**Kick-off: bench rubbing machine for liquid crystal alignment**

Display laboratories coat glass with polyimide and then rub it in one direction with velvet, so that liquid crystals line up on it. They ask us for a bench machine with a motorized linear stage and a spinning, cloth-wrapped roller. We expect to build 12 a year, to order. This is a middle-priced instrument: cost counts, but repeatable rubbing counts more.

**The work**
- The glass is 305 x 229 mm and 0.7 mm thick, held by vacuum. The laboratory supplies 0.8 bar of suction through 6 mm tube.
- Some users bring fixtures of up to 450 x 350 mm. Payload is 5 kg.
- One stroke rubs the whole plate, which is loaded clear of the roller.
- Feed is 1 to 100 mm/s, in steps no coarser than 0.1 mm.
- The roller turns at up to 2,000 rpm. The cloth is 1.8 mm thick and pushes back with up to 30 N, at a friction of up to 0.5. The glass must not creep.

**Setting**
- Roller height is set to 0.02 mm or finer over at least 20 mm, and the roller lifts at least 100 mm more for fixtures.
- The gap between roller and table varies by no more than 0.1 mm over the plate.
- The roller shifts sideways by at least 120 mm with the plate still fully covered, so that the cloth wears over most of its width.
- One person changes the cloth with hand tools and keeps the roller's level.

**Surroundings**
- It stands in a clean room, among cloth lint. Rubbing charges the roller, and that charge must drain to earth.
- It fits a bench of 1,500 x 900 mm under a 650 mm shelf, at every setting.
- Two people lift it: 70 kg at most.
- Power comes from a separate control cabinet, 24 V and 150 W for everything.

Processes and suppliers are open.

---

**What the cloth asks of the machine**

The cloth pushes up with 30 N and drags with 30 x 0.5 = 15 N. These forces are small, so stiffness and repeatability set the sizes. A typical setting presses the pile by only 0.3 mm, and a tenth of a millimetre of error shows in the film. The payload of 5 kg matters mainly to the feed.

**Moving the glass, not the roller**

A roller on a travelling bridge over a fixed table would need a much shorter base. But the height setting, the spinning motor and its cable would then all travel. I move the table and let the bridge stand still. The table is 500 x 400 mm, for the 450 x 350 mm fixtures. It travels 652 mm between its end positions, and the machine is 1,344 mm long over the hand knob, which the bench allows.

**A feed without visible steps**

A belt on a 60 mm pulley circumference would advance 0.3 mm per full motor step, three times the limit. A 16 x 10 ball screw gives 10 / 200 = 0.05 mm. At 100 mm/s it turns at 600 rpm. With a core of about 13 mm and 1,192 mm of thread it whirls near 1,700 rpm if the bearing pair holds its end rigidly, and near 1,100 if it does not.

Drag, seals and 1 m/s² on about 22 kg stay under 100 N, which takes 100 x 0.010 / (2π x 0.9) = 0.18 N·m. The NEMA 23 stepper holds 1.2 N·m, though less at speed. Two angular contact bearings fix the screw at the motor end, and a 6000 bearing floats at the other. Two size 15 rails, 300 mm apart, carry the table on four blocks.

The axis runs open loop from a home switch. Limit switches and polyurethane buffers guard both ends.

**Holding thin glass flat**

Wide grooves in the surface would leave thin glass unsupported. The top has 108 holes of 1 mm instead, 25 mm apart, over 275 x 200 mm. Channels in the plate below join them, and a seal cord surrounds the channels. Where the glass seals tightly, the holes alone give suction only 108 x 0.785 = 85 mm² to act on, or 6.8 N. A groove 0.5 mm wide therefore joins the holes of each row, too narrow for the glass to sink into, and brings 9 x 275 x 0.5 x 0.08 = 99 N. Leakage under the plate should spread the suction wider still, but that has to be measured.

**Setting height against a rigid stop**

A roller frame that rested on a micrometer by its weight, about 46 N, would keep only 16 N of contact at full pile push. I turn it round: two springs lift the frame against the micrometer's tip, so the pile presses it harder onto its stop. Each spring has 40 coils of 1.1 mm wire and a rate of about 0.195 N/mm. Together they give 2 x 0.195 x (240 − 88.5) = 59 N at the top of the travel and 69 N at the bottom. The spindle therefore turns under 13 to 23 N.

Crossed roller guides carry the 25 mm of fine travel. Coarse height is a separate slide: two blocks clamp on 25 mm posts and rise 116 mm from collars that keep the working height.

The head hangs on two 19.9 mm crossbars, 80 mm apart. Over their free 385 mm, 30 N bends the upper one, which alone takes vertical loads, by 30 x 385³ / (48 x 206,000 x 7,700) = 0.022 mm, even with pivoting ends. The roller's offset of 76 mm in front of them bends one bar forward and the other back with 30 x 76 / 80 = 28.5 N, a tilt that lifts the roller by up to 0.04 mm more.

**A roller that fits the power budget**

The roller is a 50 mm aluminium tube, 400 mm long. With cloth its radius is 26.8 mm, so rubbing takes 15 x 0.0268 = 0.40 N·m, or 84 W at 2,000 rpm. An 80 mm roller would need 0.63 N·m and 131 W, and leave 19 W for everything else. A 90 W brushless motor gives 0.43 N·m through a slit coupling on the roller's axis. A belt could put the motor above the beam and save some width, but it would pull on the bearings and shed dust.

The motor reaches below the table's surface, so a stop rod ends the sideways shift with the motor plate 8 mm from the table. The shift is 65 mm one way and 155 mm the other.

**Changing cloth without losing the level**

The hanger at the idle end is held by two screws, a dowel and a diamond pin. With it off and the coupling's set screw loosened, the roller draws out with both bearings. The pins bring the hanger back to its place.

**Making twelve a year**

No tooling pays at this number. Plates, walls and blocks are milled from 6061-T6, which asks for flat faces, drilled holes and corners a cutter can reach. Round parts are turned. Posts and crossbars are C45, ground and hard chromed. The journals are 303 stainless, pressed into the tube before the roller is ground as one. Covers are laser-cut 5052 sheet. Motors, guides, screw, bearings, micrometer, switches and connectors are bought.

**Keeping hose and cables off the screw**

The vacuum hose rolls its bend in a channel under the table, beside the screw. The roller's cable hangs in two loops beyond the table's far edge, one for sideways shift and fine height, one for the lift. The wiring meets the control cabinet's cables at two connectors on the drive housing. The switches are normally closed, so a broken wire reads as a limit.

**Assembly and service**

Feet, rails and switches go on the base first, then the screw with its walls, the motor and the board. Risers, table body and top follow. The base then goes under a mill, whose cutter stands in the roller's place. The table feeds the top past it on its own rails, and the mill steps sideways between cuts. This takes off 0.3 mm at most, and the screw heads lie 0.4 mm deep to stay clear of it. Rails and screw are cleaned of chips, and the top is anodised and screwed back on. The posts take their collars, and the finished bridge is lowered over them. The roller unit is built on the bench and hung on the head, then levelled on gauge blocks. The nut's screws face the table's open end, so a key reaches them with the table on.

**Check against the brief**

The model that follows still lacks the enclosure and the bellows called for below, and that holds up its release.

- *Whole plate in one stroke:* met. With the table 620 mm out, its trailing edge is 43 mm past the roller's axis. *Loading clear of the roller:* met, the parked table stops 50 mm short of the cloth.
- *Fixture size and 5 kg:* met, on a 500 x 400 mm table whose guide blocks are rated at 11.4 kN each, against 49 N of payload.
- *Steps:* met, 0.05 mm. *1 to 100 mm/s:* to be tested, since stepper torque falls with speed.
- *Roller at 2,000 rpm under 30 N:* to be tested. Rubbing takes 0.40 of 0.43 N·m, and the bearings' drag comes on top.
- *Glass does not creep:* to be tested. With the grooves, 15 N of drag against 30 + 99 N needs a friction of 0.12. With the holes alone, 30 + 6.8 N would need 0.41, which smooth glass can't be trusted to give.
- *Fine height:* met, 0.01 mm divisions over 25 mm. *Lift:* met, 116 mm.
- *Gap within 0.1 mm:* not shown yet, and to be measured on each table. Four faces, from the rails' seats up to the glass, each hold 0.03 mm each way, 0.24 mm in all, and levelling removes tilt along the roller only. Skimming the top on its own rails cancels the errors of faces and rails, for one more set-up. The 15 mm base bends 216 x 390³ / (48 x 69,000 x 135,000) = 0.03 mm between its feet; 12 mm would save 5 kg but bend 0.06. With the roller's 0.02 mm of run-out that makes 0.05 mm, and leaves 0.05 for the cut itself and for putting the top back. The sum takes the rubber feet as rigid and the head as central; what their give and its sideways shift add has to be worked out before release.
- *Sideways shift:* met. The plate stays covered over 85 + 65 = 150 mm.
- *Cloth change:* met for hand tools; the return of the level is to be tested.
- *Charge to earth:* to be tested, because it leaves the roller through greased bearings.
- *Clean room:* not shown. The laboratories must be asked for its class, and the greases chosen to suit.
- *Bench and shelf:* met by the bare machine, to be checked with its enclosure, for which 135 mm of depth and 74 mm of height are left. The machine sweeps about 765 mm of depth and reaches 576 mm with everything raised.
- *Mass:* about 65 kg by estimate, to be weighed. The enclosure isn't in it, and must lift off separately.
- *150 W:* to be tested. The roller's drive takes 24 x 4.4 = 106 W and leaves 44 W.
- *Cost:* not costed; parts and hours are still to be priced.

Guarding is missed: the table passes 5 mm from the posts with no guard, which can trap a finger. A clear enclosure must stand round the machine on the bench, with a door switch that stops table and roller; it has to fit under the shelf, and its panels, door and price are still to be worked out.

Two weak spots stay open. The guide blocks have wipers, but the screw and rails have no bellows against lint, and need them. With no encoder, a lost step goes unseen until the next homing, so the stepper must get one, or the controller must home before every plate.

design.py (build123d, millimetres) builds the pieces and their assembly, and ends with product, the parts list, where each made piece names the folder of its shop programs. Its other words: bodies: what moves as one, the first standing still; joins: how the copies of a body hold; joints: a tree, each at 0 in the pose drawn; stops: copies that meet at the end of a range; couples: gears, screws, belts and cables; followers: pushed along until they touch; springs: their two ends; cables: drawn only; order: each copy with the way it comes from, and how far; show: about six seconds of the product at work; carries: the load of its use; yearly: how many are made in a year; spec: the ratings, loads, sizes and flows of such a product; drives: what moves each axis; tools: tool points with their payload; unit: two parts of one bought reducer or screw; tolerances: datums, sizes and fits that matter, by piece. Part 1 of 4:

FILE: design.py
"""ST1 rubbing machine: a vacuum table on a ball screw carries glass under a spinning roller.

X runs along the base toward the stepper, Y across it, Z up. The origin is on the floor under the table at its home.
The controller stands in a cabinet of its own; the cables end at the two connectors of the drive housing.
"""

import math
from dataclasses import dataclass
from functools import cache

from build123d import *


PX, NX, PY, NY, PZ, NZ = (1, 0, 0), (-1, 0, 0), (0, 1, 0), (0, -1, 0), (0, 0, 1), (0, 0, -1)
SIDES = (-1, 1)
UP = (Align.CENTER, Align.CENTER, Align.MIN)
DOWN = (Align.CENTER, Align.CENTER, Align.MAX)

# ---------------------------------------------------------------- standard sizes
PITCH = {2: 0.4, 3: 0.5, 4: 0.7, 5: 0.8, 6: 1, 8: 1.25, 12: 1.5}
TAP_DRILL = {2: 1.6, 3: 2.5, 4: 3.3, 5: 4.2, 6: 5, 8: 6.8, 12: 10.5}
CLEARANCE = {3: 3.4, 4: 4.5, 5: 5.5, 6: 6.6, 8: 9}
COUNTERBORE = {3: 6.5, 4: 8, 5: 10, 6: 11}
CAP_HEAD = {2: 3.8, 3: 5.5, 4: 7, 5: 8.5, 6: 10, 8: 13}
HEX_KEY = {2: 1.5, 3: 2.5, 4: 3, 5: 4, 6: 5, 8: 6}
SMALL_KEY = {3: 2, 4: 2.5, 5: 3, 8: 5}  # button and countersunk heads
SUNK_HEAD = 2.24  # ISO 10642 head, in diameters
DRILL_POINT = 118
LEAD_IN = 0.5
DOWEL_D, DOWEL_L, DOWEL_TIGHT, DOWEL_SLIDING = 4, 16, 3.98, 4.02
DIAMOND_D = 3.96  # the diamond pin's head, which takes up 0.1 in the distance of two holes
SHEET = 1.9

# ---------------------------------------------------------------- rubber foot
FOOT_D = 30  # diameter at the product
FOOT_D2 = 25  # diameter at the floor
FOOT_H = 15  # height
FOOT_HOLE = 5.3  # hole for the screw
FOOT_SINK = 11  # recess for the screw's head
FOOT_SEAT = 4.2  # from the product to the face under the screw's head
FOOT_WASHER = 12.6  # washer's outside diameter

# ---------------------------------------------------------------- microswitch
SWITCH_HX = -8.6  # lever's hinge along x
SWITCH_HY = 7.6  # lever's hinge above the mounting holes
SWITCH_REACH = 16  # lever's length from its hinge
SWITCH_LIFT = 12.5  # lever's slope at rest
SWITCH_WIDE = 3.6  # lever width
SWITCH_ROLLER = 4.8  # roller diameter, 0 for a plain lever
SWITCH_RISE = 3.4  # roller's axis above the lever
SWITCH_L = 19.8  # case length
SWITCH_H = 10.2  # case height
SWITCH_T = 6.4  # case thickness
SWITCH_BELOW = 2.9  # mounting holes above the case's foot
SWITCH_PITCH = 9.5  # between the mounting holes
SWITCH_HOLE = 2.35  # mounting hole
SWITCH_PX = -2.5  # plunger from the middle, along x
SWITCH_PD = 2  # plunger diameter
SWITCH_TX = [-8, 0.8, 8]  # terminals along x
SWITCH_TERM_W = 3.2  # terminal width
SWITCH_TERM_L = 6.4  # terminal length
SWITCH_TERM_T = 0.5  # terminal thickness
SWITCH_EYE = 1.6  # hole in the terminal, 0 for none

# ---------------------------------------------------------------- GX16 socket
GX_RING = 7  # pins on the circle
GX_MID = 1  # pins in the middle, 0 or 1
GX_PC = 7.6  # pins' circle
GX_PIND = 1  # pin diameter
GX_THREAD = 16  # thread, pitch 1 mm
GX_FRONT = 11.5  # from the panel's back to the front end
GX_FLANGE = 19  # flange diameter
GX_FT = 2.5  # flange thickness
GX_REAR = 16  # diameter behind the flange
GX_BACK = 7.5  # from the panel's back to the insert's end
GX_CUP = 4.5  # length of the solder cups
GX_L = 23.5  # length overall
GX_INSIDE = 13.2  # bore for the plug
GX_NUT = 18  # nut across flats
GX_NUTT = 2  # nut thickness

# ---------------------------------------------------------------- hose gland
GLAND_D = 12  # entry thread, major diameter
GLAND_TL = 8  # length of the entry thread, from the hexagon
GLAND_RING = 1  # sealing ring under the hexagon, squeezed
GLAND_S = 15  # spanner size of body and dome nut
GLAND_H = 21  # height above the panel, tightened
GLAND_HEX = 5.0  # top of the body's hexagon above the panel
GLAND_NECK = 12.4  # neck inside the dome nut
GLAND_SEAL = 9.8  # outside of the seal
GLAND_CMAX = 7  # thickest cable

# ---------------------------------------------------------------- push-in elbow
ELBOW_TUBE = 6  # tube outside diameter
ELBOW_D = 6  # thread diameter, major
ELBOW_PITCH = 1  # thread pitch
ELBOW_LT = 5  # thread length
ELBOW_HEX = 10  # width across flats
ELBOW_HEX_H = 4  # height of the hexagon
ELBOW_BODY = 12.8  # body diameter
ELBOW_AXIS_H = 13.0  # height of the tube's axis over the seat
ELBOW_REACH = 21  # from the thread's axis to the collar's end
ELBOW_COLLAR = 2.5  # height of the release collar over the body
ELBOW_INSERT = 17  # depth that the tube goes in, from the collar's end
ELBOW_ORIFICE = 3  # narrowest bore

# ---------------------------------------------------------------- DIN 471 circlip
CIRCLIP_T = 1  # ring thickness
CIRCLIP_LUG = 3.3  # height of the lugs, across the ring
CIRCLIP_B = 1.8  # ring's width opposite the gap
CIRCLIP_HOLE = 1.5  # plier holes
CIRCLIP_WIDE = 3.0  # width of a lug, along the ring
CIRCLIP_GROOVE = 9.6  # groove diameter
CIRCLIP_GAP = 2.4  # gap between the lugs, fitted

# ---------------------------------------------------------------- GX16 plug at the roller motor
GX_PLUG_RING_D = 19  # ring diameter
GX_PLUG_RING_Z = 3.5  # from the front end to the ring
GX_PLUG_STOP = 10.5  # from the front end to the socket's end, plugged in
GX_PLUG_SLEEVE = 12.9  # diameter that enters the socket
GX_PLUG_BODY = 17  # body diameter
GX_PLUG_L = 39  # length without cable
GX_PLUG_CABLE = 7  # thickest cable

# ---------------------------------------------------------------- earth tag
TAG_HOLE = 4.3  # hole in the palm
TAG_B = 8  # palm width
TAG_T = 1.6  # palm thickness
TAG_L = 18  # length overall
TAG_TUBE = 4.2  # tube diameter
TAG_INNER = 2.6  # tube bore
TAG_BARREL = 7  # tube length for the crimp

# ---------------------------------------------------------------- base and walls
BASE_X0, BASE_X1, BASE_W, BASE_T = -918, 352, 480, 15
BASE_TOP = FOOT_H + BASE_T
FEET = [(x, side * 205) for x in (-840, -480, -120, 270) for side in SIDES]
WALL_T, WALL_H, END_WALL_CORNER = 10, 68, 20
HOUSING_W = 53
HOUSING_X = BASE_X1 - HOUSING_W / 2
END_WALL_X = BASE_X0 + WALL_T / 2
BEARING_WALL_X = BASE_X1 - HOUSING_W + WALL_T / 2
MOTOR_WALL_X = BASE_X1 - WALL_T / 2
WALL_XS = (END_WALL_X, BEARING_WALL_X, MOTOR_WALL_X)
WALL_SCREW_YS, WALL_DOWEL_YS = (-210, -70, -32, 32, 70, 210), (-110, 110)
COVER_SCREW_YS = (-200, 0, 200)
END_SCREW_ZS = (6, 60)  # over the base
SOCKET_H = 33  # both connectors, over the base

# ---------------------------------------------------------------- feed: size 15 profile rails, 16 x 10 ball screw, NEMA 23 stepper
RAIL_Y, RAIL_X, RAIL_L, RAIL_W, RAIL_H, RAIL_PITCH, RAIL_HOLES = 150, -315, 1170, 15, 15, 60, 20
RAIL_SINK = 5.3
RAIL_SEAT_DEPTH, RAIL_SEAT_W, RAIL_SEAT_L, RAIL_SEAT_R = 1, 17, RAIL_L + 14, 6.5
RAIL_SEAT_YS = (-RAIL_Y - (RAIL_SEAT_W - RAIL_W) / 2, RAIL_Y)  # the near rail lies against its shoulder, the far one is set to it
RAIL_Z = BASE_TOP - RAIL_SEAT_DEPTH
RAIL_SCREW_XS = [(k - (RAIL_HOLES - 1) / 2) * RAIL_PITCH for k in range(RAIL_HOLES)]
BLOCK_X, BLOCK_L, BLOCK_STEEL_L, BLOCK_W, BLOCK_H, BLOCK_GAP, BLOCK_PITCH = 190, 61.4, 39.4, 34, 28, 4.3, 26
BLOCK_HOLES = [(a * BLOCK_PITCH / 2, b * BLOCK_PITCH / 2) for a in SIDES for b in SIDES]
AXIS_H = 29  # the screw over the base
AXIS_Z = BASE_TOP + AXIS_H
SCREW_D, SCREW_LEAD = 16, 10
SHOULDER_X = 285  # where the screw seats on its fixed bearings
SCREW_L = SHOULDER_X - (END_WALL_X + 6)
JOURNAL_D, JOURNAL_L, JOURNAL_THREAD_L, SCREW_END_D, DRIVE_END_L, FLOAT_END_L = 12, 32, 9, 10, 12, 11
SHAFT_FLAT = 0.5
B6001, B6000 = (12, 17.1, 28, 8), (10, 15.1, 26, 8)  # bore, inner ring, outside, width
NUT_D, NUT_L, NUT_FLANGE_D, NUT_FLANGE_T, NUT_FLATS, NUT_PCD = 28, 57, 48, 10, 40, 38
NUT_FLOAT = 0.6  # in its bracket, so that it lines up with the screw before its flange is tightened
NUT_HOLES = [(NUT_PCD / 2 * math.cos(math.radians(a)), NUT_PCD / 2 * math.sin(math.radians(a))) for a in (0, 45, 135, 180, 225, 315)]
CARTRIDGE_D, CARTRIDGE_PILOT_D, CARTRIDGE_PILOT_L, CARTRIDGE_LIP_D, CARTRIDGE_PCD = 52, 34, 7, 24, 42
CARTRIDGE_NIP = 0.5  # the outer rings stand this proud, so that the cap clamps them
CARTRIDGE_L = BEARING_WALL_X - WALL_T / 2 - SHOULDER_X - CARTRIDGE_NIP
CARTRIDGE_HOLES = [(a * CARTRIDGE_PCD / 8**0.5, b * CARTRIDGE_PCD / 8**0.5) for a in SIDES for b in SIDES]
BEARING_CAP_T = 7
SPACER_D, SPACER_BORE, SPACER_L = 17, 12.1, 9
LOCK_NUT_AF, LOCK_NUT_T = 18, 6
FEED_COUPLING = (25, 26, 5)  # diameter, length, set screws from the ends
FEED_COUPLING_X = SHOULDER_X + JOURNAL_L + 0.5
STEPPER_S, STEPPER_L, STEPPER_PITCH, STEPPER_PILOT, STEPPER_SHAFT = 56.4, 56, 47.14, 38.1, 6.35
STEPPER_FLANGE, STEPPER_FRONT, STEPPER_REAR, STEPPER_SHAFT_L, STEPPER_TAIL_L = 5, 10, 14, 21, 15
STEPPER_HOLES = [(a * STEPPER_PITCH / 2, b * STEPPER_PITCH / 2) for a in SIDES for b in SIDES]
KNOB_D, KNOB_L, KNOB_GAP, KNOB_SCREW_Z = 28, 15, 3, 6
KNOB_X = BASE_X1 + STEPPER_L + KNOB_GAP
FEED_RANGE = (-630, 22)
BUFFER_D, BUFFER_L, BUFFER_H, BUFFER_Y = 20, 25, 56, 70  # the table meets these first, and they leave a finger's room at both walls

# ---------------------------------------------------------------- vacuum table
TABLE_L, TABLE_W = 500, 400
RISER_W, RISER_H, BODY_T, TOP_T = 70, 24, 12, 8
RISER_Y = (TABLE_W - RISER_W) / 2
RISER_Z = RAIL_Z + BLOCK_H
BODY_Z = RISER_Z + RISER_H
TABLE_TOP = BODY_Z + BODY_T + TOP_T
TOP_SCREW_PITCH, TOP_SCREW_EDGE, CORNER_HOLE_EDGE = 100, 9, 20
TOP_SCREW_SINK = 0.4  # the top is skimmed by up to 0.3 on its own rails
EDGE_X, EDGE_Y = TABLE_L / 2 - TOP_SCREW_EDGE, TABLE_W / 2 - TOP_SCREW_EDGE
TOP_SCREWS = [(k * TOP_SCREW_PITCH, side * EDGE_Y) for side in SIDES for k in range(-2, 3)] + [(side * EDGE_X, (k + 0.5) * TOP_SCREW_PITCH) for side in SIDES for k in range(-2, 2)]
RISER_SCREWS = [(x, EDGE_Y) for x in (-150, -50, 50, 150)] + [(side * 222, 140) for side in SIDES]  # outside the seal
SUCTION_D, SUCTION_PITCH, SUCTION_COLUMNS, SUCTION_ROWS = 1, 25, 12, 9  # under a 15 inch glass
SUCTION_WELL_D, SUCTION_WELL_DEPTH = 2.5, 5  # drilled from below, so that the fine hole is short
SUCTION_GROOVE_W, SUCTION_GROOVE_DEPTH = 0.5, 0.6  # at least 0.3 deep after the skim
SUCTION_XS = [(k - (SUCTION_COLUMNS - 1) / 2) * SUCTION_PITCH for k in range(SUCTION_COLUMNS)]
SUCTION_YS = [(k - (SUCTION_ROWS - 1) / 2) * SUCTION_PITCH for k in range(SUCTION_ROWS)]
CHANNEL_W, CHANNEL_DEPTH, HEADER_X, SUMP_X, SUMP_DEPTH = 6.35, 2, 160, 196, 9
SEAL_L, SEAL_W, SEAL_R, SEAL_D, SEAL_GROOVE_W, SEAL_GROOVE_DEPTH = 410, 360, 20, 2, 2.4, 1.6
PORT_Y, PORT_Z, ELBOW_TILT = -60, BODY_Z + BODY_T / 2, 12  # the elbow looks up, so that the hose arches over the screw's bearing
BRACKET_X, BRACKET_L, BRACKET_W, BRACKET_BELOW = 196, 38, 60, 22  # the nut's bracket, with the flange toward the table's open end
BRACKET_SCREWS = [(x, side * 23) for x in (18, 32) for side in SIDES]
DOG_X, DOG_Y, DOG_L, DOG_T, DOG_H, DOG_RAMP, DOG_RISE, DOG_PITCH = 204, -190.5, 48, 7, 25.5, 6, 3.5, 24

# ---------------------------------------------------------------- switches, board and cable ways
LEVER_PRESSED, LEVER_TRAVEL = 9, 10.5  # degrees
LEVER_SLOPE = math.radians(SWITCH_LIFT - LEVER_PRESSED)  # on the dog
SWITCH_Y = DOG_Y - DOG_T / 2 - (SWITCH_HY + SWITCH_REACH * math.sin(LEVER_SLOPE) + SWITCH_RISE * math.cos(LEVER_SLOPE) + SWITCH_ROLLER / 2)
SWITCH_XS = (214, 234.5, -858)  # home, near limit, far limit
SWITCH_SCREWS = [(x + side * SWITCH_PITCH / 2, SWITCH_Y) for x in SWITCH_XS for side in SIDES]
BOARD_W, BOARD_L, BOARD_T, BOARD_GAP, STANDOFF_H = 31, 110, 1.6, 0.5, 25
BOARD_Y = -BASE_W / 2 + BOARD_GAP
BOARD_HOLES = [(side * 10.5, y) for y in (30, BOARD_L - 5) for side in SIDES]
STEPPER_HEADER, NEAR_HEADER, FAR_HEADER, HEADER_H = (0, 42), (-8, 93), (7, 93), 10  # on the board
BOARD_HOLE_D = 3.2
DSUB_W, DSUB_H, DSUB_DEPTH, DSUB_PITCH, DSUB_SHELL, DSUB_POST = 30.8, 12.5, 12.5, 25, (17, 8.4, 6), 4.5  # shell size E
DSUB_CUTOUT, DSUB_LOCK_Y = (20.5, 11.4), 9.12  # its board locks lie this far behind the flange
HOOD_W, HOOD_T, HOOD_L, HOOD_NECK, HOOD_EAR = 31, 15, 38, 15, 4.5
HOOD_SCREW, HOOD_CLAMP_L = (5, 21), 7
GX_HOLE = GX_THREAD + 0.2
HOSE_D, MOTOR_CABLE_D, STEPPER_LEAD_D, NEAR_LEAD_D, FAR_LEAD_D, MAIN_CABLE_D = 6, 6, 4, 4, 3, 8
HOSE_Y, HOSE_H = -50, 41
STEPPER_LEAD_Y, STEPPER_LEAD_H = -46, 17
NEAR_LEAD_Y, FAR_LEAD_Y, LEAD_H = -222, -171, 9
MOTOR_CABLE_Y, MOTOR_CABLE_H, MOTOR_CABLE_RUN = 178, 14, 230
LEAD_WAY, CABLE_WAY = 12, 20  # holes of the slit grommets: an XH plug passes the first, a VH or GX16 plug the second
EARTH_Y, EARTH_WIRE_D = 150, 2.2  # the earth screw in the housing
CLIP_T, CLIP_W, CLIP_LEG, CLIP_END = 1.2, 10, 8, 5
# Cable clips, each with its screw on the near side of the cable
LEAD_CLIPS = [(x, FAR_LEAD_Y) for x in (-780, -530, -190, 130)]
CABLE_CLIPS = [(x, MOTOR_CABLE_RUN) for x in (-360, -170, 20, 200)]
HOSE_BASE_CLIPS = [(x, HOSE_Y) for x in (240, 100, -40, -180)]
HOSE_TABLE_CLIPS = [(225, 50), (125, HOSE_Y)]
# The hose's loop rolls in a channel under the table
HOSE_GUIDE_S, HOSE_GUIDE_WALL, HOSE_GUIDE_X, HOSE_GUIDE_Y, HOSE_LOOP_X = 31.75, 3.175, (-245, 100), -56, -205
HOSE_GUIDE_SCREWS = [(x, HOSE_GUIDE_Y - 5) for x in (-220, -70, 80)]  # between two vacuum channels

# ---------------------------------------------------------------- bridge
POST_X, POST_Y, POST_BORE, POST_D, POST_L, POST_RECESS, POST_RECESS_D = -435, 217.5, 25, 24.9, 391, 2, 25  # posts and crossbars as ground; their chrome and the bores' hard anodising leave 0.04 of play
POST_Z = BASE_TOP - POST_RECESS
POST_CAP_D, POST_CAP_T = 28, 7
COLLAR_D, COLLAR_T = 45, 15
POST_BLOCK_BACK, POST_BLOCK_FRONT, POST_BLOCK_W, POST_BLOCK_H, POST_BLOCK_Z = 33, 47, 50, 130, 173
SLIT_W, CLAMP_X, CLAMP_ZS = 2, -23, (25, 105)
JAW_GROOVE_X, JAW_GROOVE_W, JAW_GROOVE_DEPTH, JAW_GROOVE_TOP = 12, 7.938, 12, 95  # round-bottomed, up from the underside: it leaves the far jaw a hinge, so that the clamp closes easily
POST_CLIP_TOP, POST_CLIP_LOW = (15, 120), (-10, 15)  # the roller cable on the far block's outer face, x and z
BAR_X, BAR_Z, BAR_PITCH, BAR_BORE, BAR_D = -403, 234, 80, 20, 19.9
BAR_L = 2 * POST_Y + POST_BLOCK_W
BAR_ZS = [side * BAR_PITCH / 2 for side in SIDES]
BRIDGE_LIFT = POST_Z + POST_L - POST_BLOCK_Z - POST_BLOCK_H

# ---------------------------------------------------------------- head: x from the slide's back, z from midway between the crossbars
HEAD_X = -387
SADDLE_T, SADDLE_W, SADDLE_H = 38, 75, 118
SADDLE_SCREWS = [(a * 27, b * 20) for a in SIDES for b in SIDES]
SADDLE_SLIT_W, SADDLE_HINGE, FORK_CLEAR = 3, 2, 1  # a slit clamp on the upper bar, and a fork over the lower one, which leaves their distance free
LOCK_X, LOCK_D, LOCK_L, LOCK_HEAD = -32, 5, 30, (20, 4, 10, 7.5)  # DIN 464 thumb screw: diameter and height of head and collar
STOP_L, STOP_AF, STOP_STUD, STOP_Z = 90, 8, 10, -45  # a rod behind the lower bar meets the far block while the motor is still 8 clear of the table
SADDLE_ROOM = POST_Y - POST_BLOCK_W / 2 - SADDLE_W / 2
TRAVERSE = (-SADDLE_ROOM, SADDLE_ROOM - STOP_L)
SLIDE_W, SLIDE_T, SLIDE_H, SLIDE_TOP, SLIDE_GAP = 120, 28, 106, 59, 1
FINE, FINE_DOWN = 25, 6.5  # with the bridge on its collars, the bare roller stops 1.5 over the table
FINE_UP = FINE - FINE_DOWN
GUIDE_L, GUIDE_W, GUIDE_H, GUIDE_PAIR, GUIDE_PITCH, GUIDE_HOLE_EDGE, GUIDE_ROLLER, CAGE_L = 100, 8.3, 8, 18, 25, 3.5, 3, 70
GUIDE_Y, GUIDE_SEAT = 43.5, 10  # the rollers' line
GUIDE_ZS = [(k - 1.5) * GUIDE_PITCH for k in range(4)]
LAND_Y, SKIRT_Y, LAND_T = GUIDE_Y - GUIDE_PAIR / 2, GUIDE_Y + GUIDE_PAIR / 2, GUIDE_SEAT + GUIDE_H
PRELOAD_GAP = 0.3  # behind the far rail, which set screws push in
# Two long, soft springs lift the roller frame against the micrometer over its whole travel, and load the spindle only lightly
SPRING_Y, SPRING_X, SPRING_D, SPRING_WIRE, SPRING_COILS, SPRING_FREE = 10, 11.5, 13.5, 1.1, 40, 240
SPRING_WAY_W, SPRING_FLOOR, SPRING_ROD_WAY = 15, 4, 7  # rods through the seat guide the springs while it is screwed on
SPIGOT_D, SPIGOT_LEAD_IN, UPPER_SPIGOT_L, LOWER_SPIGOT_L = 10.5, 1, FINE, FINE_UP  # they seat each spring's ends, and keep it straight where the rising slide opens its way
SPRINGS = [(SPRING_X, side * SPRING_Y, 0) for side in SIDES]
THRUST_W, THRUST_H, THRUST_Z, THRUST_POCKET_W, THRUST_POCKET_R = 34, 12, 17, 41, 3.5
SPRING_L = THRUST_Z + SLIDE_H / 2
ANVIL_D, ANVIL_L, ANVIL_SLOT = 6, 30, 8
SEAT_W, SEAT_T, SEAT_SCREW_Y = 62, 6, 25
MIC_X, MIC_STEM_D, MIC_STEM_L, MIC_SPINDLE_D, MIC_PITCH = 10, 10, 14, 6.35, 0.5
MIC_FRAME_L, MIC_SLEEVE_D, MIC_SLEEVE_L, MIC_THIMBLE_D, MIC_THIMBLE_Z, MIC_THIMBLE_L, MIC_RATCHET_D, MIC_RATCHET_L = 46, 14, 48, 18, 70, 40, 12, 15
HOLDER_W, HOLDER_H, HOLDER_FOOT_W, HOLDER_FOOT_T, HOLDER_SCREW_Y = 20, 23, 42, 5, 16.5
HOLDER_LUG, HOLDER_SLIT_W, HOLDER_CLAMP_X = 9, 1.5, -2.5  # the slit clamp that grips the whole stem
MIC_Z = SLIDE_TOP + HOLDER_H
ANGLE_W, ANGLE_T, ANGLE_TOP, ANGLE_R, ANGLE_LIP = 80, 10, 40, 8, 3
ANGLE_SCREWS = [(a * 30, b * 30) for a in SIDES for b in SIDES]
RIB_W, RIB_TOP, RIB_NOSE = 14, 19, 23

# ---------------------------------------------------------------- roller: x and z from its axis
ROLLER_X, ROLLER_Z, ROLLER_D, ROLLER_L = -327, 134, 50, 400
ROLLER_BORE, PLUG_BORE, PLUG_D, PLUG_L, COLLAR_OF_JOURNAL, CENTRE_HOLE_D = 39, 42, 42.05, 18, 16, 4  # bored right through, for an even wall
BEAM_W, BEAM_T, BEAM_Z, BEAM_Y0 = 50, 15, 29, -273
HANGER_T, HANGER_GAP, HANGER_SEAT, HANGER_LIP_D = 15, 2, 12, 23  # both seats are open toward the roller
HANGER_Y = ROLLER_L / 2 + HANGER_GAP
HANGER_SCREW_X, HANGER_DOWEL_X = 18, 7
BEAM_END_SCREW_X, BEAM_END_DOWEL_X = 8, 19.5
BEAM_CLIP_YS, BEAM_EARTH_Y = (-180, -70, 70, 182), -228  # the last clip is turned up
BEAM_TOP = ROLLER_Z + BEAM_Z + BEAM_T
ANGLE_X = HEAD_X + SLIDE_T
ANGLE_L = ROLLER_X + BEAM_W / 2 - ANGLE_X
ANGLE_FOOT_SCREWS = [(-8, side * 28) for side in SIDES]
WAVE_H = 1.4  # the wave washer behind the idle bearing
DRIVE_NECK = HANGER_GAP + HANGER_SEAT - B6001[3]
IDLE_NECK = DRIVE_NECK - WAVE_H
DRIVE_STUB_D, DRIVE_STUB_L, DRIVE_FLAT_L = 10, 25, 16
ROLLER_COUPLING, ROLLER_COUPLING_Y = (30, 40, 6), -223
MOTOR_S, MOTOR_L, MOTOR_FLANGE, MOTOR_PCD, MOTOR_PILOT, MOTOR_SHAFT_L, MOTOR_COVER_D, MOTOR_PLATE_T = 80, 38, 8, 94, 73, 32, 66, 10
MOTOR_RECESS, COUPLING_WAY = 2.5, 40
MOTOR_SEAM, MOTOR_COVER_RIM = 28, 3
MOTOR_BOX, MOTOR_BOX_Z = 24, (-26, -10)  # the box of its socket, on the side away from the table
MOTOR_HOLES = [(a * MOTOR_PCD / 8**0.5, b * MOTOR_PCD / 8**0.5) for a in SIDES for b in SIDES]
MOTOR_Y = BEAM_Y0 - MOTOR_PLATE_T


# ---------------------------------------------------------------- hole features
@dataclass(frozen=True)
class Holes:
    """Like holes in the face that looks along `face`. depth is that of the full diameter.

    end is "through" the wall, a drill's "point", a "flat" floor, or "cross" on the axis of a bore.
    """

    name: str
    face: tuple
    points: list
    d: float
    depth: float
    end: str = "through"
    tap: int = 0
    tap_depth: float = 0
    counterbore: tuple = ()
    mouth: float = 0
    far_mouth: bool = False
    fit: bool = False


def tapped(name, face, points, size, depth, end="point"):
    return Holes(name, face, points, TAP_DRILL[size], depth + 3 * PITCH[size] * (end == "point"), end, size, depth)


def cleared(name, face, points, size, depth, sink=0):
    return Holes(name, face, points, CLEARANCE[size], depth, counterbore=(COUNTERBORE[size], sink) if sink else ())


def countersunk(name, face, points, size, depth, sink=0.05):
    return Holes(name, face, points, CLEARANCE[size], depth, mouth=SUNK_HEAD * size + 2 * sink)


def reamed(name, face, points, d, depth, end="through"):
    return Holes(name, face, points, d, depth, end, mouth=d + 2 * LEAD_IN, far_mouth=end == "through", fit=True)


def cable_way(name, face, points, d, depth):
    return Holes(name, face, points, d, depth, mouth=d + 2 * LEAD_IN, far_mouth=True)


def drill_point(d):
    return d / 2 / math.tan(math.radians(DRILL_POINT / 2))


def by_name(*patterns):
    return {h.name: h for h in patterns}


def facing(way, point, x_dir=None):
    """The place at that point whose z axis looks that way."""
    return Plane(point, x_dir=x_dir or (PX if way[0] == 0 else PY), z_dir=way).location


def turned(profile):
    """A solid of revolution about z, from (radius, z) corners."""
    with BuildPart() as solid:
        with BuildSketch(Plane.XZ):
            Polygon(*profile, align=None)
        revolve(axis=Axis.Z)
    return solid.part


def drill(patterns):
    """Cuts the patterns into the piece that is being built. Threads stand at their major diameter."""
    for h in patterns.values():
        r, top = h.d / 2, (h.tap or h.d) / 2
        side = [(top, 0)]
        if h.counterbore:
            side = [(h.counterbore[0] / 2, 0), (h.counterbore[0] / 2, -h.counterbore[1]), (top, -h.counterbore[1])]
        elif h.mouth:
            side = [(h.mouth / 2, 0), (top, top - h.mouth / 2)]
        if h.tap and h.tap_depth < h.depth:
            side += [(top, -h.tap_depth), (r, -h.tap_depth), (r, -h.depth)]
        elif h.far_mouth:
            side += [(top, LEAD_IN - h.depth), (top + LEAD_IN, -h.depth)]
        else:
            side += [(top, -h.depth)]
        cutter = turned([(0, 0), *side, (0, -h.depth - drill_point(h.d) * (h.end == "point"))])
        with Locations(*[facing(h.face, p) for p in h.points]):
            add(cutter, mode=Mode.SUBTRACT)


def slab(x, y, z, mode=Mode.ADD):
    """A box between the limits x, y and z."""
    with Locations((min(x), min(y), min(z))):
        Box(abs(x[1] - x[0]), abs(y[1] - y[0]), abs(z[1] - z[0]), align=Align.MIN, mode=mode)


def span(size, middle=0):
    return (middle - size / 2, middle + size / 2)


def clip_screws(clips, d):
    return [(x, y - d / 2 - CLIP_LEG) for x, y in clips]


# ---------------------------------------------------------------- base and walls
CLIP_SCREWS = clip_screws(LEAD_CLIPS, FAR_LEAD_D) + clip_screws(CABLE_CLIPS, MOTOR_CABLE_D) + clip_screws(HOSE_BASE_CLIPS, HOSE_D)
STANDOFFS = [(HOUSING_X + x, BOARD_Y + y) for x, y in BOARD_HOLES]
WALL_SCREWS, WALL_SINK = [(x, y) for x in WALL_XS for y in WALL_SCREW_YS], 4.5
POSTS = [(POST_X, side * POST_Y) for side in SIDES]
BASE_HOLES = by_name(
    tapped("rail screws", PZ, [(RAIL_X + x, side * RAIL_Y, -RAIL_SEAT_DEPTH) for side in SIDES for x in RAIL_SCREW_XS[::side]], 4, BASE_T - RAIL_SEAT_DEPTH, "through"),
    tapped("cable clips", PZ, [(x, y, 0) for x, y in CLIP_SCREWS], 4, BASE_T, "through"),
    tapped("earth screw", PZ, [(HOUSING_X, EARTH_Y, 0)], 4, BASE_T, "through"),
    tapped("board standoffs", PZ, [(x, y, 0) for x, y in STANDOFFS], 3, 8),
    tapped("switch screws", PZ, [(x, y, 0) for x, y in SWITCH_SCREWS], 2, 6.5),
    reamed("wall dowels", PZ, [(x, y, 0) for x in WALL_XS for y in WALL_DOWEL_YS], DOWEL_TIGHT, 9, "point"),  # blind, so that no pin can drop out
    Holes("post recesses", PZ, [(x, y, 0) for x, y in POSTS], POST_RECESS_D, POST_RECESS, "flat"),
    cleared("post screws", PZ, [(x, y, -POST_RECESS) for x, y in POSTS], 8, BASE_T - POST_RECESS),
    cleared("wall screws", PZ, [(x, y, 0) for x, y in WALL_SCREWS], 4, BASE_T),
    Holes("wall screw heads", NZ, [(x, y, -BASE_T) for x, y in WALL_SCREWS], COUNTERBORE[4], WALL_SINK, "flat"),
    tapped("feet", NZ, [(x, y, -BASE_T) for x, y in FEET], 5, 7.2),
)


def make_base_plate():
    with BuildPart() as base:
        slab((BASE_X0, BASE_X1), span(BASE_W), (-BASE_T, 0))
        with BuildSketch():
            with Locations(*[(RAIL_X, y) for y in RAIL_SEAT_YS]):
                RectangleRounded(RAIL_SEAT_L, RAIL_SEAT_W, RAIL_SEAT_R)
        extrude(amount=-RAIL_SEAT_DEPTH, mode=Mode.SUBTRACT)
        drill(BASE_HOLES)
    return base.part


def wall_outline(corner=0):
    """(y, z) corners of a wall, whose foot is centred on the origin."""
    y = BASE_W / 2
    top = [(y, WALL_H - corner), (y - corner, WALL_H), (corner - y, WALL_H), (-y, WALL_H - corner)] if corner else [(y, WALL_H), (-y, WALL_H)]
    return [(-y, 0), (y, 0), *top]


WALL_FOOT_HOLES = (
    tapped("base screws", NZ, [(0, y, 0) for y in WALL_SCREW_YS], 4, 11),
    reamed("dowels", NZ, [(0, y, 0) for y in WALL_DOWEL_YS], DOWEL_SLIDING, 10, "point"),
)
HOUSING_EDGE_HOLES = (
    tapped("cover screws", PZ, [(0, y, WALL_H) for y in COVER_SCREW_YS], 3, 7),
    tapped("near end plate", NY, [(0, -BASE_W / 2, z) for z in END_SCREW_ZS], 3, 7),
    tapped("far end plate", PY, [(0, BASE_W / 2, z) for z in END_SCREW_ZS], 3, 7),
)
END_WALL_HOLES = by_name(
    reamed("floating bearing", PX, [(WALL_T / 2, 0, AXIS_H)], B6000[2], WALL_T),
    tapped("buffer", PX, [(WALL_T / 2, 0, BUFFER_H)], 6, WALL_T, "through"),
    *WALL_FOOT_HOLES,
)
BEARING_WALL_HOLES = by_name(
    reamed("bearing housing", NX, [(-WALL_T / 2, 0, AXIS_H)], CARTRIDGE_PILOT_D, WALL_T),
    cleared("housing screws", NX, [(-WALL_T / 2, y, AXIS_H + z) for y, z in CARTRIDGE_HOLES], 4, WALL_T),
    tapped("buffer", NX, [(-WALL_T / 2, BUFFER_Y, BUFFER_H)], 6, WALL_T, "through"),
    cable_way("hose and motor cable", NX, [(-WALL_T / 2, HOSE_Y, HOSE_H), (-WALL_T / 2, MOTOR_CABLE_Y, MOTOR_CABLE_H)], CABLE_WAY, WALL_T),
    cable_way("switch leads", NX, [(-WALL_T / 2, y, LEAD_H) for y in (NEAR_LEAD_Y, FAR_LEAD_Y)], LEAD_WAY, WALL_T),
    *WALL_FOOT_HOLES,
    *HOUSING_EDGE_HOLES,
)
MOTOR_WALL_HOLES = by_name(
    reamed("NEMA 23 pilot", PX, [(WALL_T / 2, 0, AXIS_H)], STEPPER_PILOT + 0.1, WALL_T),
    tapped("NEMA 23 screws", PX, [(WALL_T / 2, y, AXIS_H + z) for y, z in STEPPER_HOLES], 4, WALL_T, "through"),
    tapped("hose gland", PX, [(WALL_T / 2, HOSE_Y, HOSE_H)], GLAND_D, WALL_T, "through"),
    cable_way("stepper lead", PX, [(WALL_T / 2, STEPPER_LEAD_Y, STEPPER_LEAD_H)], CABLE_WAY, WALL_T),
    *WALL_FOOT_HOLES,
    *HOUSING_EDGE_HOLES,
)


def wall(holes, corner=0):
    with BuildPart() as plate:
        with BuildSketch(Plane.YZ):
            Polygon(*wall_outline(corner), align=None)
        extrude(amount=WALL_T / 2, both=True)
        drill(holes)
    return plate.part


def make_end_wall():
    return wall(END_WALL_HOLES, END_WALL_CORNER)


def make_bearing_wall():
    return wall(BEARING_WALL_HOLES)


def make_motor_wall():
    return wall(MOTOR_WALL_HOLES)


SHEET_R = 1
COVER_L = BASE_W + 2 * SHEET
COVER_HOLES = [(side * (HOUSING_W - WALL_T) / 2, y) for side in SIDES for y in COVER_SCREW_YS]
END_PLATE_HOLES = [(side * (HOUSING_W - WALL_T) / 2, z) for side in SIDES for z in END_SCREW_ZS]
END_PLATE_H, END_PLATE_MIDDLE = WALL_H + BASE_T, (WALL_H - BASE_T) / 2
SHEET_HOLE_D = 3.6
DSUB_HOLES = [(side * DSUB_PITCH / 2, SOCKET_H) for side in SIDES]
DSUB_CUTOUT_R = 2.5


def d_outline(width, height, middle=0):
    """Corners of a D-sub's trapezium, whose flanks lean 10 degrees."""
    lean = height * math.tan(math.radians(10))
    return [(lean - width / 2, middle - height / 2), (width / 2 - lean, middle - height / 2), (width / 2, middle + height / 2), (-width / 2, middle + height / 2)]


def d_sketch(width, height, radius, middle=0):
    with BuildSketch() as shape:
        Polygon(*d_outline(width, height, middle), align=None)
        fillet(shape.vertices(), radius)
    return shape.sketch


def make_housing_cover():
    with BuildPart() as cover:
        with BuildSketch():
            RectangleRounded(HOUSING_W, COVER_L, SHEET_R)
            with Locations(*COVER_HOLES):
                Circle(SHEET_HOLE_D / 2, mode=Mode.SUBTRACT)
        extrude(amount=SHEET)
    return cover.part


def end_plate_blank():
    with BuildSketch() as blank:
        with Locations((0, END_PLATE_MIDDLE)):
            RectangleRounded(HOUSING_W, END_PLATE_H, SHEET_R)
        with Locations(*END_PLATE_HOLES):
            Circle(SHEET_HOLE_D / 2, mode=Mode.SUBTRACT)
    return blank.sketch


def make_near_end_plate():
    with BuildPart() as plate:
        with BuildSketch():
            add(end_plate_blank())
            add(d_sketch(*DSUB_CUTOUT, DSUB_CUTOUT_R, SOCKET_H), mode=Mode.SUBTRACT)  # D-sub shell size E, mounted from behind
            with Locations(*DSUB_HOLES):
                Circle(CLEARANCE[3] / 2, mode=Mode.SUBTRACT)
        extrude(amount=SHEET)
    return plate.part


def make_far_end_plate():
    with BuildPart() as plate:
        with BuildSketch():
            add(end_plate_blank())
            with Locations((0, SOCKET_H)):
                Circle(GX_HOLE / 2, mode=Mode.SUBTRACT)  # GX16 panel hole
        extrude(amount=SHEET)
    return plate.part


def make_junction_board():
    with BuildPart() as board:
        with BuildSketch():
            Rectangle(BOARD_W, BOARD_L, align=(Align.CENTER, Align.MIN))
            with Locations(*BOARD_HOLES, *[(x, DSUB_LOCK_Y) for x, _ in DSUB_HOLES]):
                Circle(BOARD_HOLE_D / 2, mode=Mode.SUBTRACT)
        extrude(amount=BOARD_T)
    return board.part


# ---------------------------------------------------------------- the screw's fixed end
CARTRIDGE_SEAT = 2 * B6001[3] - CARTRIDGE_NIP
CARTRIDGE_SPIGOT_D = CARTRIDGE_PILOT_D - 0.03
CARTRIDGE_SCREW_HOLES = by_name(cleared("cap screws", NZ, [(x, y, 0) for x, y in CARTRIDGE_HOLES], 4, CARTRIDGE_L))
BEARING_CAP_HOLES = by_name(tapped("cap screws", PZ, [(x, y, BEARING_CAP_T) for x, y in CARTRIDGE_HOLES], 4, BEARING_CAP_T, "through"))
KNOB_BORE, KNOB_EDGE = STEPPER_SHAFT + 0.03, 1
KNOB_HOLES = by_name(
    reamed("shaft", NZ, [(0, 0, 0)], KNOB_BORE, KNOB_L),
    tapped("set screw", PX, [(KNOB_D / 2, 0, KNOB_SCREW_Z)], 4, KNOB_D / 2, "cross"),
)


def make_bearing_housing():
    """Its open end lies on z = 0, and takes the two 7001 bearings."""
    end = CARTRIDGE_L + CARTRIDGE_PILOT_L
    with BuildPart() as housing:
        Cylinder(CARTRIDGE_D / 2, CARTRIDGE_L, align=UP)
        Cylinder(CARTRIDGE_SPIGOT_D / 2, end, align=UP)
        chamfer(housing.faces().sort_by(Axis.Z)[-1].edges(), LEAD_IN)
        Hole(CARTRIDGE_LIP_D / 2)
        Cylinder(B6001[2] / 2, CARTRIDGE_SEAT, align=UP, mode=Mode.SUBTRACT)
        chamfer(housing.faces().sort_by(Axis.Z)[0].edges(), LEAD_IN)
        drill(CARTRIDGE_SCREW_HOLES)
    return housing.part


def make_bearing_cap():
    with BuildPart() as cap:
        Cylinder(CARTRIDGE_D / 2, BEARING_CAP_T, align=UP)
        Hole(CARTRIDGE_LIP_D / 2)
        drill(BEARING_CAP_HOLES)
    return cap.part


def make_bearing_spacer():
    with BuildPart() as spacer:
        Cylinder(SPACER_D / 2, SPACER_L, align=UP)
        Hole(SPACER_BORE / 2)
    return spacer.part


def make_hand_knob():
    with BuildPart() as knob:
        Cylinder(KNOB_D / 2, KNOB_L, align=UP)
        chamfer(knob.edges().filter_by(GeomType.CIRCLE), KNOB_EDGE)
        drill(KNOB_HOLES)
    return knob.part


# ---------------------------------------------------------------- table
BLOCK_SCREWS = [(side * BLOCK_X + x, RISER_Y - RAIL_Y + y) for side in SIDES for x, y in BLOCK_HOLES]
DOG_SCREWS = [(a * DOG_X + b * DOG_PITCH / 2, RISER_Y + DOG_Y) for a in SIDES for b in SIDES]
BLOCK_SINK, DOG_SINK, BODY_SINK = 8, 5, 5.5
RISER_HOLES = by_name(
    cleared("guide block screws", PZ, [(x, y, RISER_H) for x, y in BLOCK_SCREWS], 4, RISER_H, BLOCK_SINK),
    Holes("dog screws", PZ, [(x, y, RISER_H) for x, y in DOG_SCREWS], CLEARANCE[4], RISER_H, counterbore=(COUNTERBORE[5], DOG_SINK)),  # wide, to set each dog 0.75 either way
    tapped("body screws", PZ, [(x, RISER_Y - y, RISER_H) for x, y in RISER_SCREWS], 5, 11),
)
BODY_SCREWS = [(x, side * y) for side in SIDES for x, y in RISER_SCREWS] + [(BRACKET_X + x, y) for x, y in BRACKET_SCREWS]
BODY_HOLES = by_name(
    cleared("riser and bracket screws", PZ, [(x, y, BODY_T) for x, y in BODY_SCREWS], 5, BODY_T, BODY_SINK),
    tapped("top screws", PZ, [(x, y, BODY_T) for x, y in TOP_SCREWS], 3, BODY_T, "through"),
    tapped("hose clips", NZ, [(x, y, 0) for x, y in clip_screws(HOSE_TABLE_CLIPS, HOSE_D)], 4, 7),
    tapped("hose guide", NZ, [(x, y, 0) for x, y in HOSE_GUIDE_SCREWS], 3, 7),
    Holes("vacuum port", PX, [(TABLE_L / 2, PORT_Y, BODY_T / 2)], TAP_DRILL[ELBOW_D], TABLE_L / 2 - SUMP_X, "cross", tap=ELBOW_D, tap_depth=8),  # M6 push-in elbow
)
TOP_HOLES = by_name(
    countersunk("edge screws", PZ, [(x, y, TOP_T) for x, y in TOP_SCREWS], 3, TOP_T, TOP_SCREW_SINK),
    Holes("suction holes", PZ, [(x, y, TOP_T) for y in SUCTION_YS for x in SUCTION_XS], SUCTION_D, TOP_T - SUCTION_WELL_DEPTH),
    Holes("wells", NZ, [(x, y, 0) for y in SUCTION_YS for x in SUCTION_XS], SUCTION_WELL_D, SUCTION_WELL_DEPTH, "point"),
)
# One in each corner, outside the seal, for a fixture or to jack the top off
CORNER_HOLES = by_name(tapped("corner holes", PZ, [(a * (TABLE_L / 2 - CORNER_HOLE_EDGE), b * (TABLE_W / 2 - CORNER_HOLE_EDGE), TOP_T) for a in SIDES for b in SIDES], 5, TOP_T, "through"))
NUT_BRACKET_HOLES = by_name(
    reamed("ball nut", PX, [(BRACKET_L, 0, 0)], NUT_D + NUT_FLOAT, BRACKET_L),
    tapped("nut screws", PX, [(BRACKET_L, y, z) for y, z in NUT_HOLES], 5, 11.5),
    tapped("table screws", PZ, [(x, y, BODY_Z - AXIS_Z) for x, y in BRACKET_SCREWS], 5, 11),
)
HOSE_GUIDE_HOLES = by_name(cleared("table screws", NZ, [(x, HOSE_GUIDE_Y - y, 0) for x, y in HOSE_GUIDE_SCREWS], 3, HOSE_GUIDE_WALL))
DOG_HOLES = by_name(tapped("riser screws", PZ, [(side * DOG_PITCH / 2, 0, 0) for side in SIDES], 3, 7.5))
DOG_OUTLINE = [(DOG_RAMP - DOG_L / 2, -DOG_T / 2), (DOG_L / 2 - DOG_RAMP, -DOG_T / 2), (DOG_L / 2, DOG_RISE - DOG_T / 2), (DOG_L / 2, DOG_T / 2), (-DOG_L / 2, DOG_T / 2), (-DOG_L / 2, DOG_RISE - DOG_T / 2)]


def make_riser():
    with BuildPart() as riser:
        Box(TABLE_L, RISER_W, RISER_H, align=UP)
        drill(RISER_HOLES)
    return riser.part


def make_table_body():
    with BuildPart() as body:
        Box(TABLE_L, TABLE_W, BODY_T, align=UP)
        top = Plane.XY.offset(BODY_T)
        with BuildSketch(top):  # a channel under each row of suction holes, and the header that joins them
            with Locations(*[((SUCTION_XS[0] + HEADER_X) / 2, y) for y in SUCTION_YS]):
                SlotCenterToCenter(HEADER_X - SUCTION_XS[0], CHANNEL_W)
            with Locations((HEADER_X, 0)):
                SlotCenterToCenter(SUCTION_YS[-1] - SUCTION_YS[0], CHANNEL_W, rotation=90)
        extrude(amount=-CHANNEL_DEPTH, mode=Mode.SUBTRACT)
        with BuildSketch(top):  # the sump that the port opens into
            with Locations(((HEADER_X + SUMP_X) / 2, PORT_Y)):
                SlotCenterToCenter(SUMP_X - HEADER_X, CHANNEL_W)
        extrude(amount=-SUMP_DEPTH, mode=Mode.SUBTRACT)
        with BuildSketch(top):  # groove of the seal cord
            RectangleRounded(SEAL_L + SEAL_GROOVE_W, SEAL_W + SEAL_GROOVE_W, SEAL_R + SEAL_GROOVE_W / 2)
            RectangleRounded(SEAL_L - SEAL_GROOVE_W, SEAL_W - SEAL_GROOVE_W, SEAL_R - SEAL_GROOVE_W / 2, mode=Mode.SUBTRACT)
        extrude(amount=-SEAL_GROOVE_DEPTH, mode=Mode.SUBTRACT)
        drill(BODY_HOLES)
    return body.part


def make_table_top():
    with BuildPart() as top:
        Box(TABLE_L, TABLE_W, TOP_T, align=UP)
        with BuildSketch(Plane.XY.offset(TOP_T)):  # a fine groove along each row of holes spreads the suction under the glass
            with Locations(*[(0, y) for y in SUCTION_YS]):
                SlotCenterToCenter(SUCTION_XS[-1] - SUCTION_XS[0], SUCTION_GROOVE_W)
        extrude(amount=-SUCTION_GROOVE_DEPTH, mode=Mode.SUBTRACT)
        drill(TOP_HOLES)
        drill(CORNER_HOLES)
    return top.part


def make_nut_bracket():
    with BuildPart() as bracket:
        slab((0, BRACKET_L), span(BRACKET_W), (-BRACKET_BELOW, BODY_Z - AXIS_Z))
        drill(NUT_BRACKET_HOLES)
    return bracket.part


def make_hose_guide():
    """A sawn channel; its back lies on z = 0."""
    with BuildPart() as guide:
        slab(HOSE_GUIDE_X, span(HOSE_GUIDE_S), (0, HOSE_GUIDE_S))
        slab(HOSE_GUIDE_X, span(HOSE_GUIDE_S - 2 * HOSE_GUIDE_WALL), (HOSE_GUIDE_WALL, HOSE_GUIDE_S), Mode.SUBTRACT)
        drill(HOSE_GUIDE_HOLES)
    return guide.part


def make_switch_dog():
    with BuildPart() as dog:
        with BuildSketch():
            Polygon(*DOG_OUTLINE, align=None)
        extrude(amount=-DOG_H)
        drill(DOG_HOLES)
    return dog.part


# ---------------------------------------------------------------- bridge
POST_TAP_DEPTH, SHAFT_CHAMFER = 18, 1
BLOCK_BAR_X, BLOCK_BAR_ZS = BAR_X - POST_X, [BAR_Z + z - POST_BLOCK_Z for z in BAR_ZS]
CLAMP_SINK, CLAMP_TAP_DEPTH = 7, 14
CLIP_REACH = MOTOR_CABLE_D / 2 + CLIP_LEG  # from the roller cable to a clip's screw
POST_HOLES = by_name(tapped("foot", NZ, [(0, 0, 0)], 8, POST_TAP_DEPTH), tapped("cap", PZ, [(0, 0, POST_L)], 8, POST_TAP_DEPTH))
POST_CAP_HOLES = by_name(countersunk("screw", PZ, [(0, 0, POST_CAP_T)], 8, POST_CAP_T))
POST_BLOCK_HOLES = by_name(
    reamed("post", NZ, [(0, 0, 0)], POST_BORE, POST_BLOCK_H),
    reamed("crossbars", PY, [(BLOCK_BAR_X, POST_BLOCK_W / 2, z) for z in BLOCK_BAR_ZS], BAR_BORE, POST_BLOCK_W),
    cleared("clamp screws", PY, [(CLAMP_X, POST_BLOCK_W / 2, z) for z in CLAMP_ZS], 6, POST_BLOCK_W / 2, CLAMP_SINK),
    tapped("clamp threads", PY, [(CLAMP_X, 0, z) for z in CLAMP_ZS], 6, CLAMP_TAP_DEPTH),
    tapped("cable clips", PY, [(POST_CLIP_TOP[0], POST_BLOCK_W / 2, POST_CLIP_TOP[1] - CLIP_REACH), (POST_CLIP_LOW[0] + CLIP_REACH, POST_BLOCK_W / 2, POST_CLIP_LOW[1])], 4, 7),
    tapped("lower set screw", NZ, [(BLOCK_BAR_X, 0, 0)], 6, BLOCK_BAR_ZS[0], "cross"),
    tapped("upper set screw", PZ, [(BLOCK_BAR_X, 0, POST_BLOCK_H)], 6, POST_BLOCK_H - BLOCK_BAR_ZS[1], "cross"),
)


def make_post():
    with BuildPart() as post:
        Cylinder(POST_D / 2, POST_L, align=UP)
        chamfer(post.edges().filter_by(GeomType.CIRCLE), SHAFT_CHAMFER)
        drill(POST_HOLES)
    return post.part


def make_post_cap():
    with BuildPart() as cap:
        Cylinder(POST_CAP_D / 2, POST_CAP_T, align=UP)
        chamfer(cap.faces().sort_by(Axis.Z)[-1].edges(), LEAD_IN)
        drill(POST_CAP_HOLES)
    return cap.part

def make_post_block():
    with BuildPart() as block:
        slab((-POST_BLOCK_BACK, POST_BLOCK_FRONT), span(POST_BLOCK_W), (0, POST_BLOCK_H))
        drill(POST_BLOCK_HOLES)
        slab((-POST_BLOCK_BACK, 0), span(SLIT_W), (0, POST_BLOCK_H), Mode.SUBTRACT)
        r = JAW_GROOVE_W / 2
        with Locations((JAW_GROOVE_X, POST_BLOCK_W / 2 - JAW_GROOVE_DEPTH + r, 0)):
            Cylinder(r, JAW_GROOVE_TOP, align=UP, mode=Mode.SUBTRACT)
            slab(span(JAW_GROOVE_W), (0, JAW_GROOVE_DEPTH), (0, JAW_GROOVE_TOP), Mode.SUBTRACT)
            with Locations(facing(PY, (0, 0, JAW_GROOVE_TOP))):
                Cylinder(r, JAW_GROOVE_DEPTH, align=UP, mode=Mode.SUBTRACT)
                Sphere(r, mode=Mode.SUBTRACT)
    return block.part


def make_crossbar():
    with BuildPart() as bar:
        Cylinder(BAR_D / 2, BAR_L, align=UP)
        chamfer(bar.edges().filter_by(GeomType.CIRCLE), SHAFT_CHAMFER)
    return bar.part


# ---------------------------------------------------------------- head
SADDLE_BAR_X = BAR_X - HEAD_X
SADDLE_SINK, SLIDE_SINK, ANGLE_SINK, HOLDER_SINK = 17, 4.5, 5.5, 3
SADDLE_FORK = (span(BAR_BORE, SADDLE_BAR_X), span(SADDLE_W), (-SADDLE_H / 2, BAR_ZS[0] + BAR_BORE / 2 + FORK_CLEAR))
SADDLE_HOLES = by_name(
    reamed("upper crossbar", PY, [(SADDLE_BAR_X, SADDLE_W / 2, BAR_ZS[1])], BAR_BORE, SADDLE_W),
    cleared("slide screws", NX, [(-SADDLE_T, y, z) for y, z in SADDLE_SCREWS], 5, SADDLE_T, SADDLE_SINK),
    cleared("traverse lock", PZ, [(LOCK_X, 0, SADDLE_H / 2)], LOCK_D, SADDLE_H / 2 - BAR_ZS[1]),
    tapped("lock's thread", PZ, [(LOCK_X, 0, BAR_ZS[1])], LOCK_D, 14),
    tapped("traverse stop", PY, [(LOCK_X, SADDLE_W / 2, STOP_Z)], 5, STOP_STUD + 2),
)
INNER_SCREWS = [(side * (LAND_Y + GUIDE_HOLE_EDGE), z) for side in SIDES for z in GUIDE_ZS]
OUTER_SCREWS = [(side * (SKIRT_Y - GUIDE_HOLE_EDGE), z) for side in SIDES for z in GUIDE_ZS]
THRUST_SCREWS = [(side * SPRING_Y, THRUST_Z + THRUST_H / 2) for side in SIDES]
THRUST_X = (SPRING_FLOOR + SLIDE_GAP, LAND_T + SLIDE_GAP)
THRUST_POCKET_Z = (THRUST_Z - FINE_DOWN, THRUST_Z + THRUST_H + FINE_UP)  # its ends stop the slide
SLIDE_BASE_Z = (-SLIDE_H / 2, SLIDE_TOP)
# What is milled out of the slide's base and plate, as limits in x, y and z
INNER_SEATS = [((GUIDE_SEAT, LAND_T), (side * LAND_Y, side * SLIDE_W / 2), SLIDE_BASE_Z) for side in SIDES]
SKIRT_WAYS = [((GUIDE_SEAT - SLIDE_GAP, GUIDE_SEAT), (side * GUIDE_Y, side * SLIDE_W / 2), SLIDE_BASE_Z) for side in SIDES]
SPRING_WAYS = [((SPRING_FLOOR, LAND_T), span(SPRING_WAY_W, side * SPRING_Y), (SLIDE_BASE_Z[0], THRUST_Z)) for side in SIDES]
ANVIL_WAY = ((SPRING_FLOOR, LAND_T), span(ANVIL_SLOT), (THRUST_POCKET_Z[1], SLIDE_TOP))
OUTER_SEATS = ((GUIDE_SEAT, LAND_T), (-SKIRT_Y, SKIRT_Y + PRELOAD_GAP), span(SLIDE_H))
LAND_WAY = ((LAND_T, THRUST_X[1]), span(2 * GUIDE_Y), span(SLIDE_H))
HOLDER_X, HOLDER_NECK = (-HOLDER_LUG, LAND_T), HOLDER_H - MIC_STEM_L
HOLDER_STEPS = [(HOLDER_X, (side * HOLDER_W / 2, side * HOLDER_FOOT_W / 2), (HOLDER_FOOT_T, HOLDER_H)) for side in SIDES]
HOLDER_UNDERCUT = ((-HOLDER_LUG, 0), span(HOLDER_FOOT_W), (0, HOLDER_NECK))
SLIDE_BASE_HOLES = by_name(
    cleared("guide screws", NX, [(0, y, z) for y, z in INNER_SCREWS], 4, GUIDE_SEAT, SLIDE_SINK),
    tapped("saddle screws", NX, [(0, y, z) for y, z in SADDLE_SCREWS], 5, 11),
    tapped("holder screws", PZ, [(LAND_T / 2, side * HOLDER_SCREW_Y, SLIDE_TOP) for side in SIDES], 3, 8),
    tapped("seat screws", NZ, [(LAND_T / 2, side * SEAT_SCREW_Y, -SLIDE_H / 2) for side in SIDES], 4, 8),
)
SLIDE_PLATE_HOLES = by_name(
    cleared("guide screws", PX, [(SLIDE_T, y, z) for y, z in OUTER_SCREWS], 4, SLIDE_T - LAND_T, SLIDE_SINK),
    cleared("thrust block screws", PX, [(SLIDE_T, y, z) for y, z in THRUST_SCREWS], 4, SLIDE_T - THRUST_X[1], SLIDE_SINK),
    tapped("bracket screws", PX, [(SLIDE_T, y, z) for y, z in ANGLE_SCREWS], 5, SLIDE_T - THRUST_X[1], "through"),
    tapped("preload screws", PY, [(GUIDE_SEAT + GUIDE_H / 2, SLIDE_W / 2, z) for z in GUIDE_ZS], 3, SLIDE_W / 2 - SKIRT_Y - PRELOAD_GAP, "through"),
)
THRUST_HOLES = by_name(
    Holes("anvil", PZ, [(MIC_X, 0, THRUST_H)], ANVIL_D - 0.02, THRUST_H, mouth=ANVIL_D + 2 * LEAD_IN, fit=True),
    tapped("plate screws", PX, [(THRUST_X[1], y, THRUST_H / 2) for y, _ in THRUST_SCREWS], 4, THRUST_X[1] - THRUST_X[0], "through"),
)
SEAT_HOLES = by_name(
    cleared("slide screws", NZ, [(LAND_T / 2, side * SEAT_SCREW_Y, -SEAT_T) for side in SIDES], 4, SEAT_T),
    Holes("fitting rods", NZ, [(SPRING_X, side * SPRING_Y, -SEAT_T) for side in SIDES], SPRING_ROD_WAY, SEAT_T + LOWER_SPIGOT_L),
)
HOLDER_HOLES = by_name(
    reamed("micrometer stem", PZ, [(MIC_X, 0, HOLDER_H)], MIC_STEM_D + 0.02, HOLDER_H),
    cleared("slide screws", NZ, [(LAND_T / 2, side * HOLDER_SCREW_Y, 0) for side in SIDES], 3, HOLDER_FOOT_T),
    cleared("clamp screw", PY, [(HOLDER_CLAMP_X, HOLDER_W / 2, HOLDER_H - MIC_STEM_L / 2)], 4, HOLDER_W / 2, HOLDER_SINK),
    tapped("clamp thread", PY, [(HOLDER_CLAMP_X, 0, HOLDER_H - MIC_STEM_L / 2)], 4, HOLDER_W / 2, "through"),
)
ANGLE_H = BAR_Z + ANGLE_TOP - BEAM_TOP
ANGLE_OUTLINE = [(0, -ANGLE_LIP), (ANGLE_L, -ANGLE_LIP), (ANGLE_L, RIB_NOSE), (RIB_TOP, ANGLE_H), (0, ANGLE_H)]
BEAM_SEAT = ((ANGLE_L - BEAM_W, ANGLE_L), span(ANGLE_W), (-ANGLE_LIP, 0))  # its lip squares the beam
ANGLE_HOLES = by_name(
    cleared("slide screws", PX, [(ANGLE_T, y, BAR_Z + z - BEAM_TOP) for y, z in ANGLE_SCREWS], 5, ANGLE_T, ANGLE_SINK),
    cleared("beam screws", NZ, [(ROLLER_X + x - ANGLE_X, y, 0) for x, y in ANGLE_FOOT_SCREWS], 5, ANGLE_T),
)
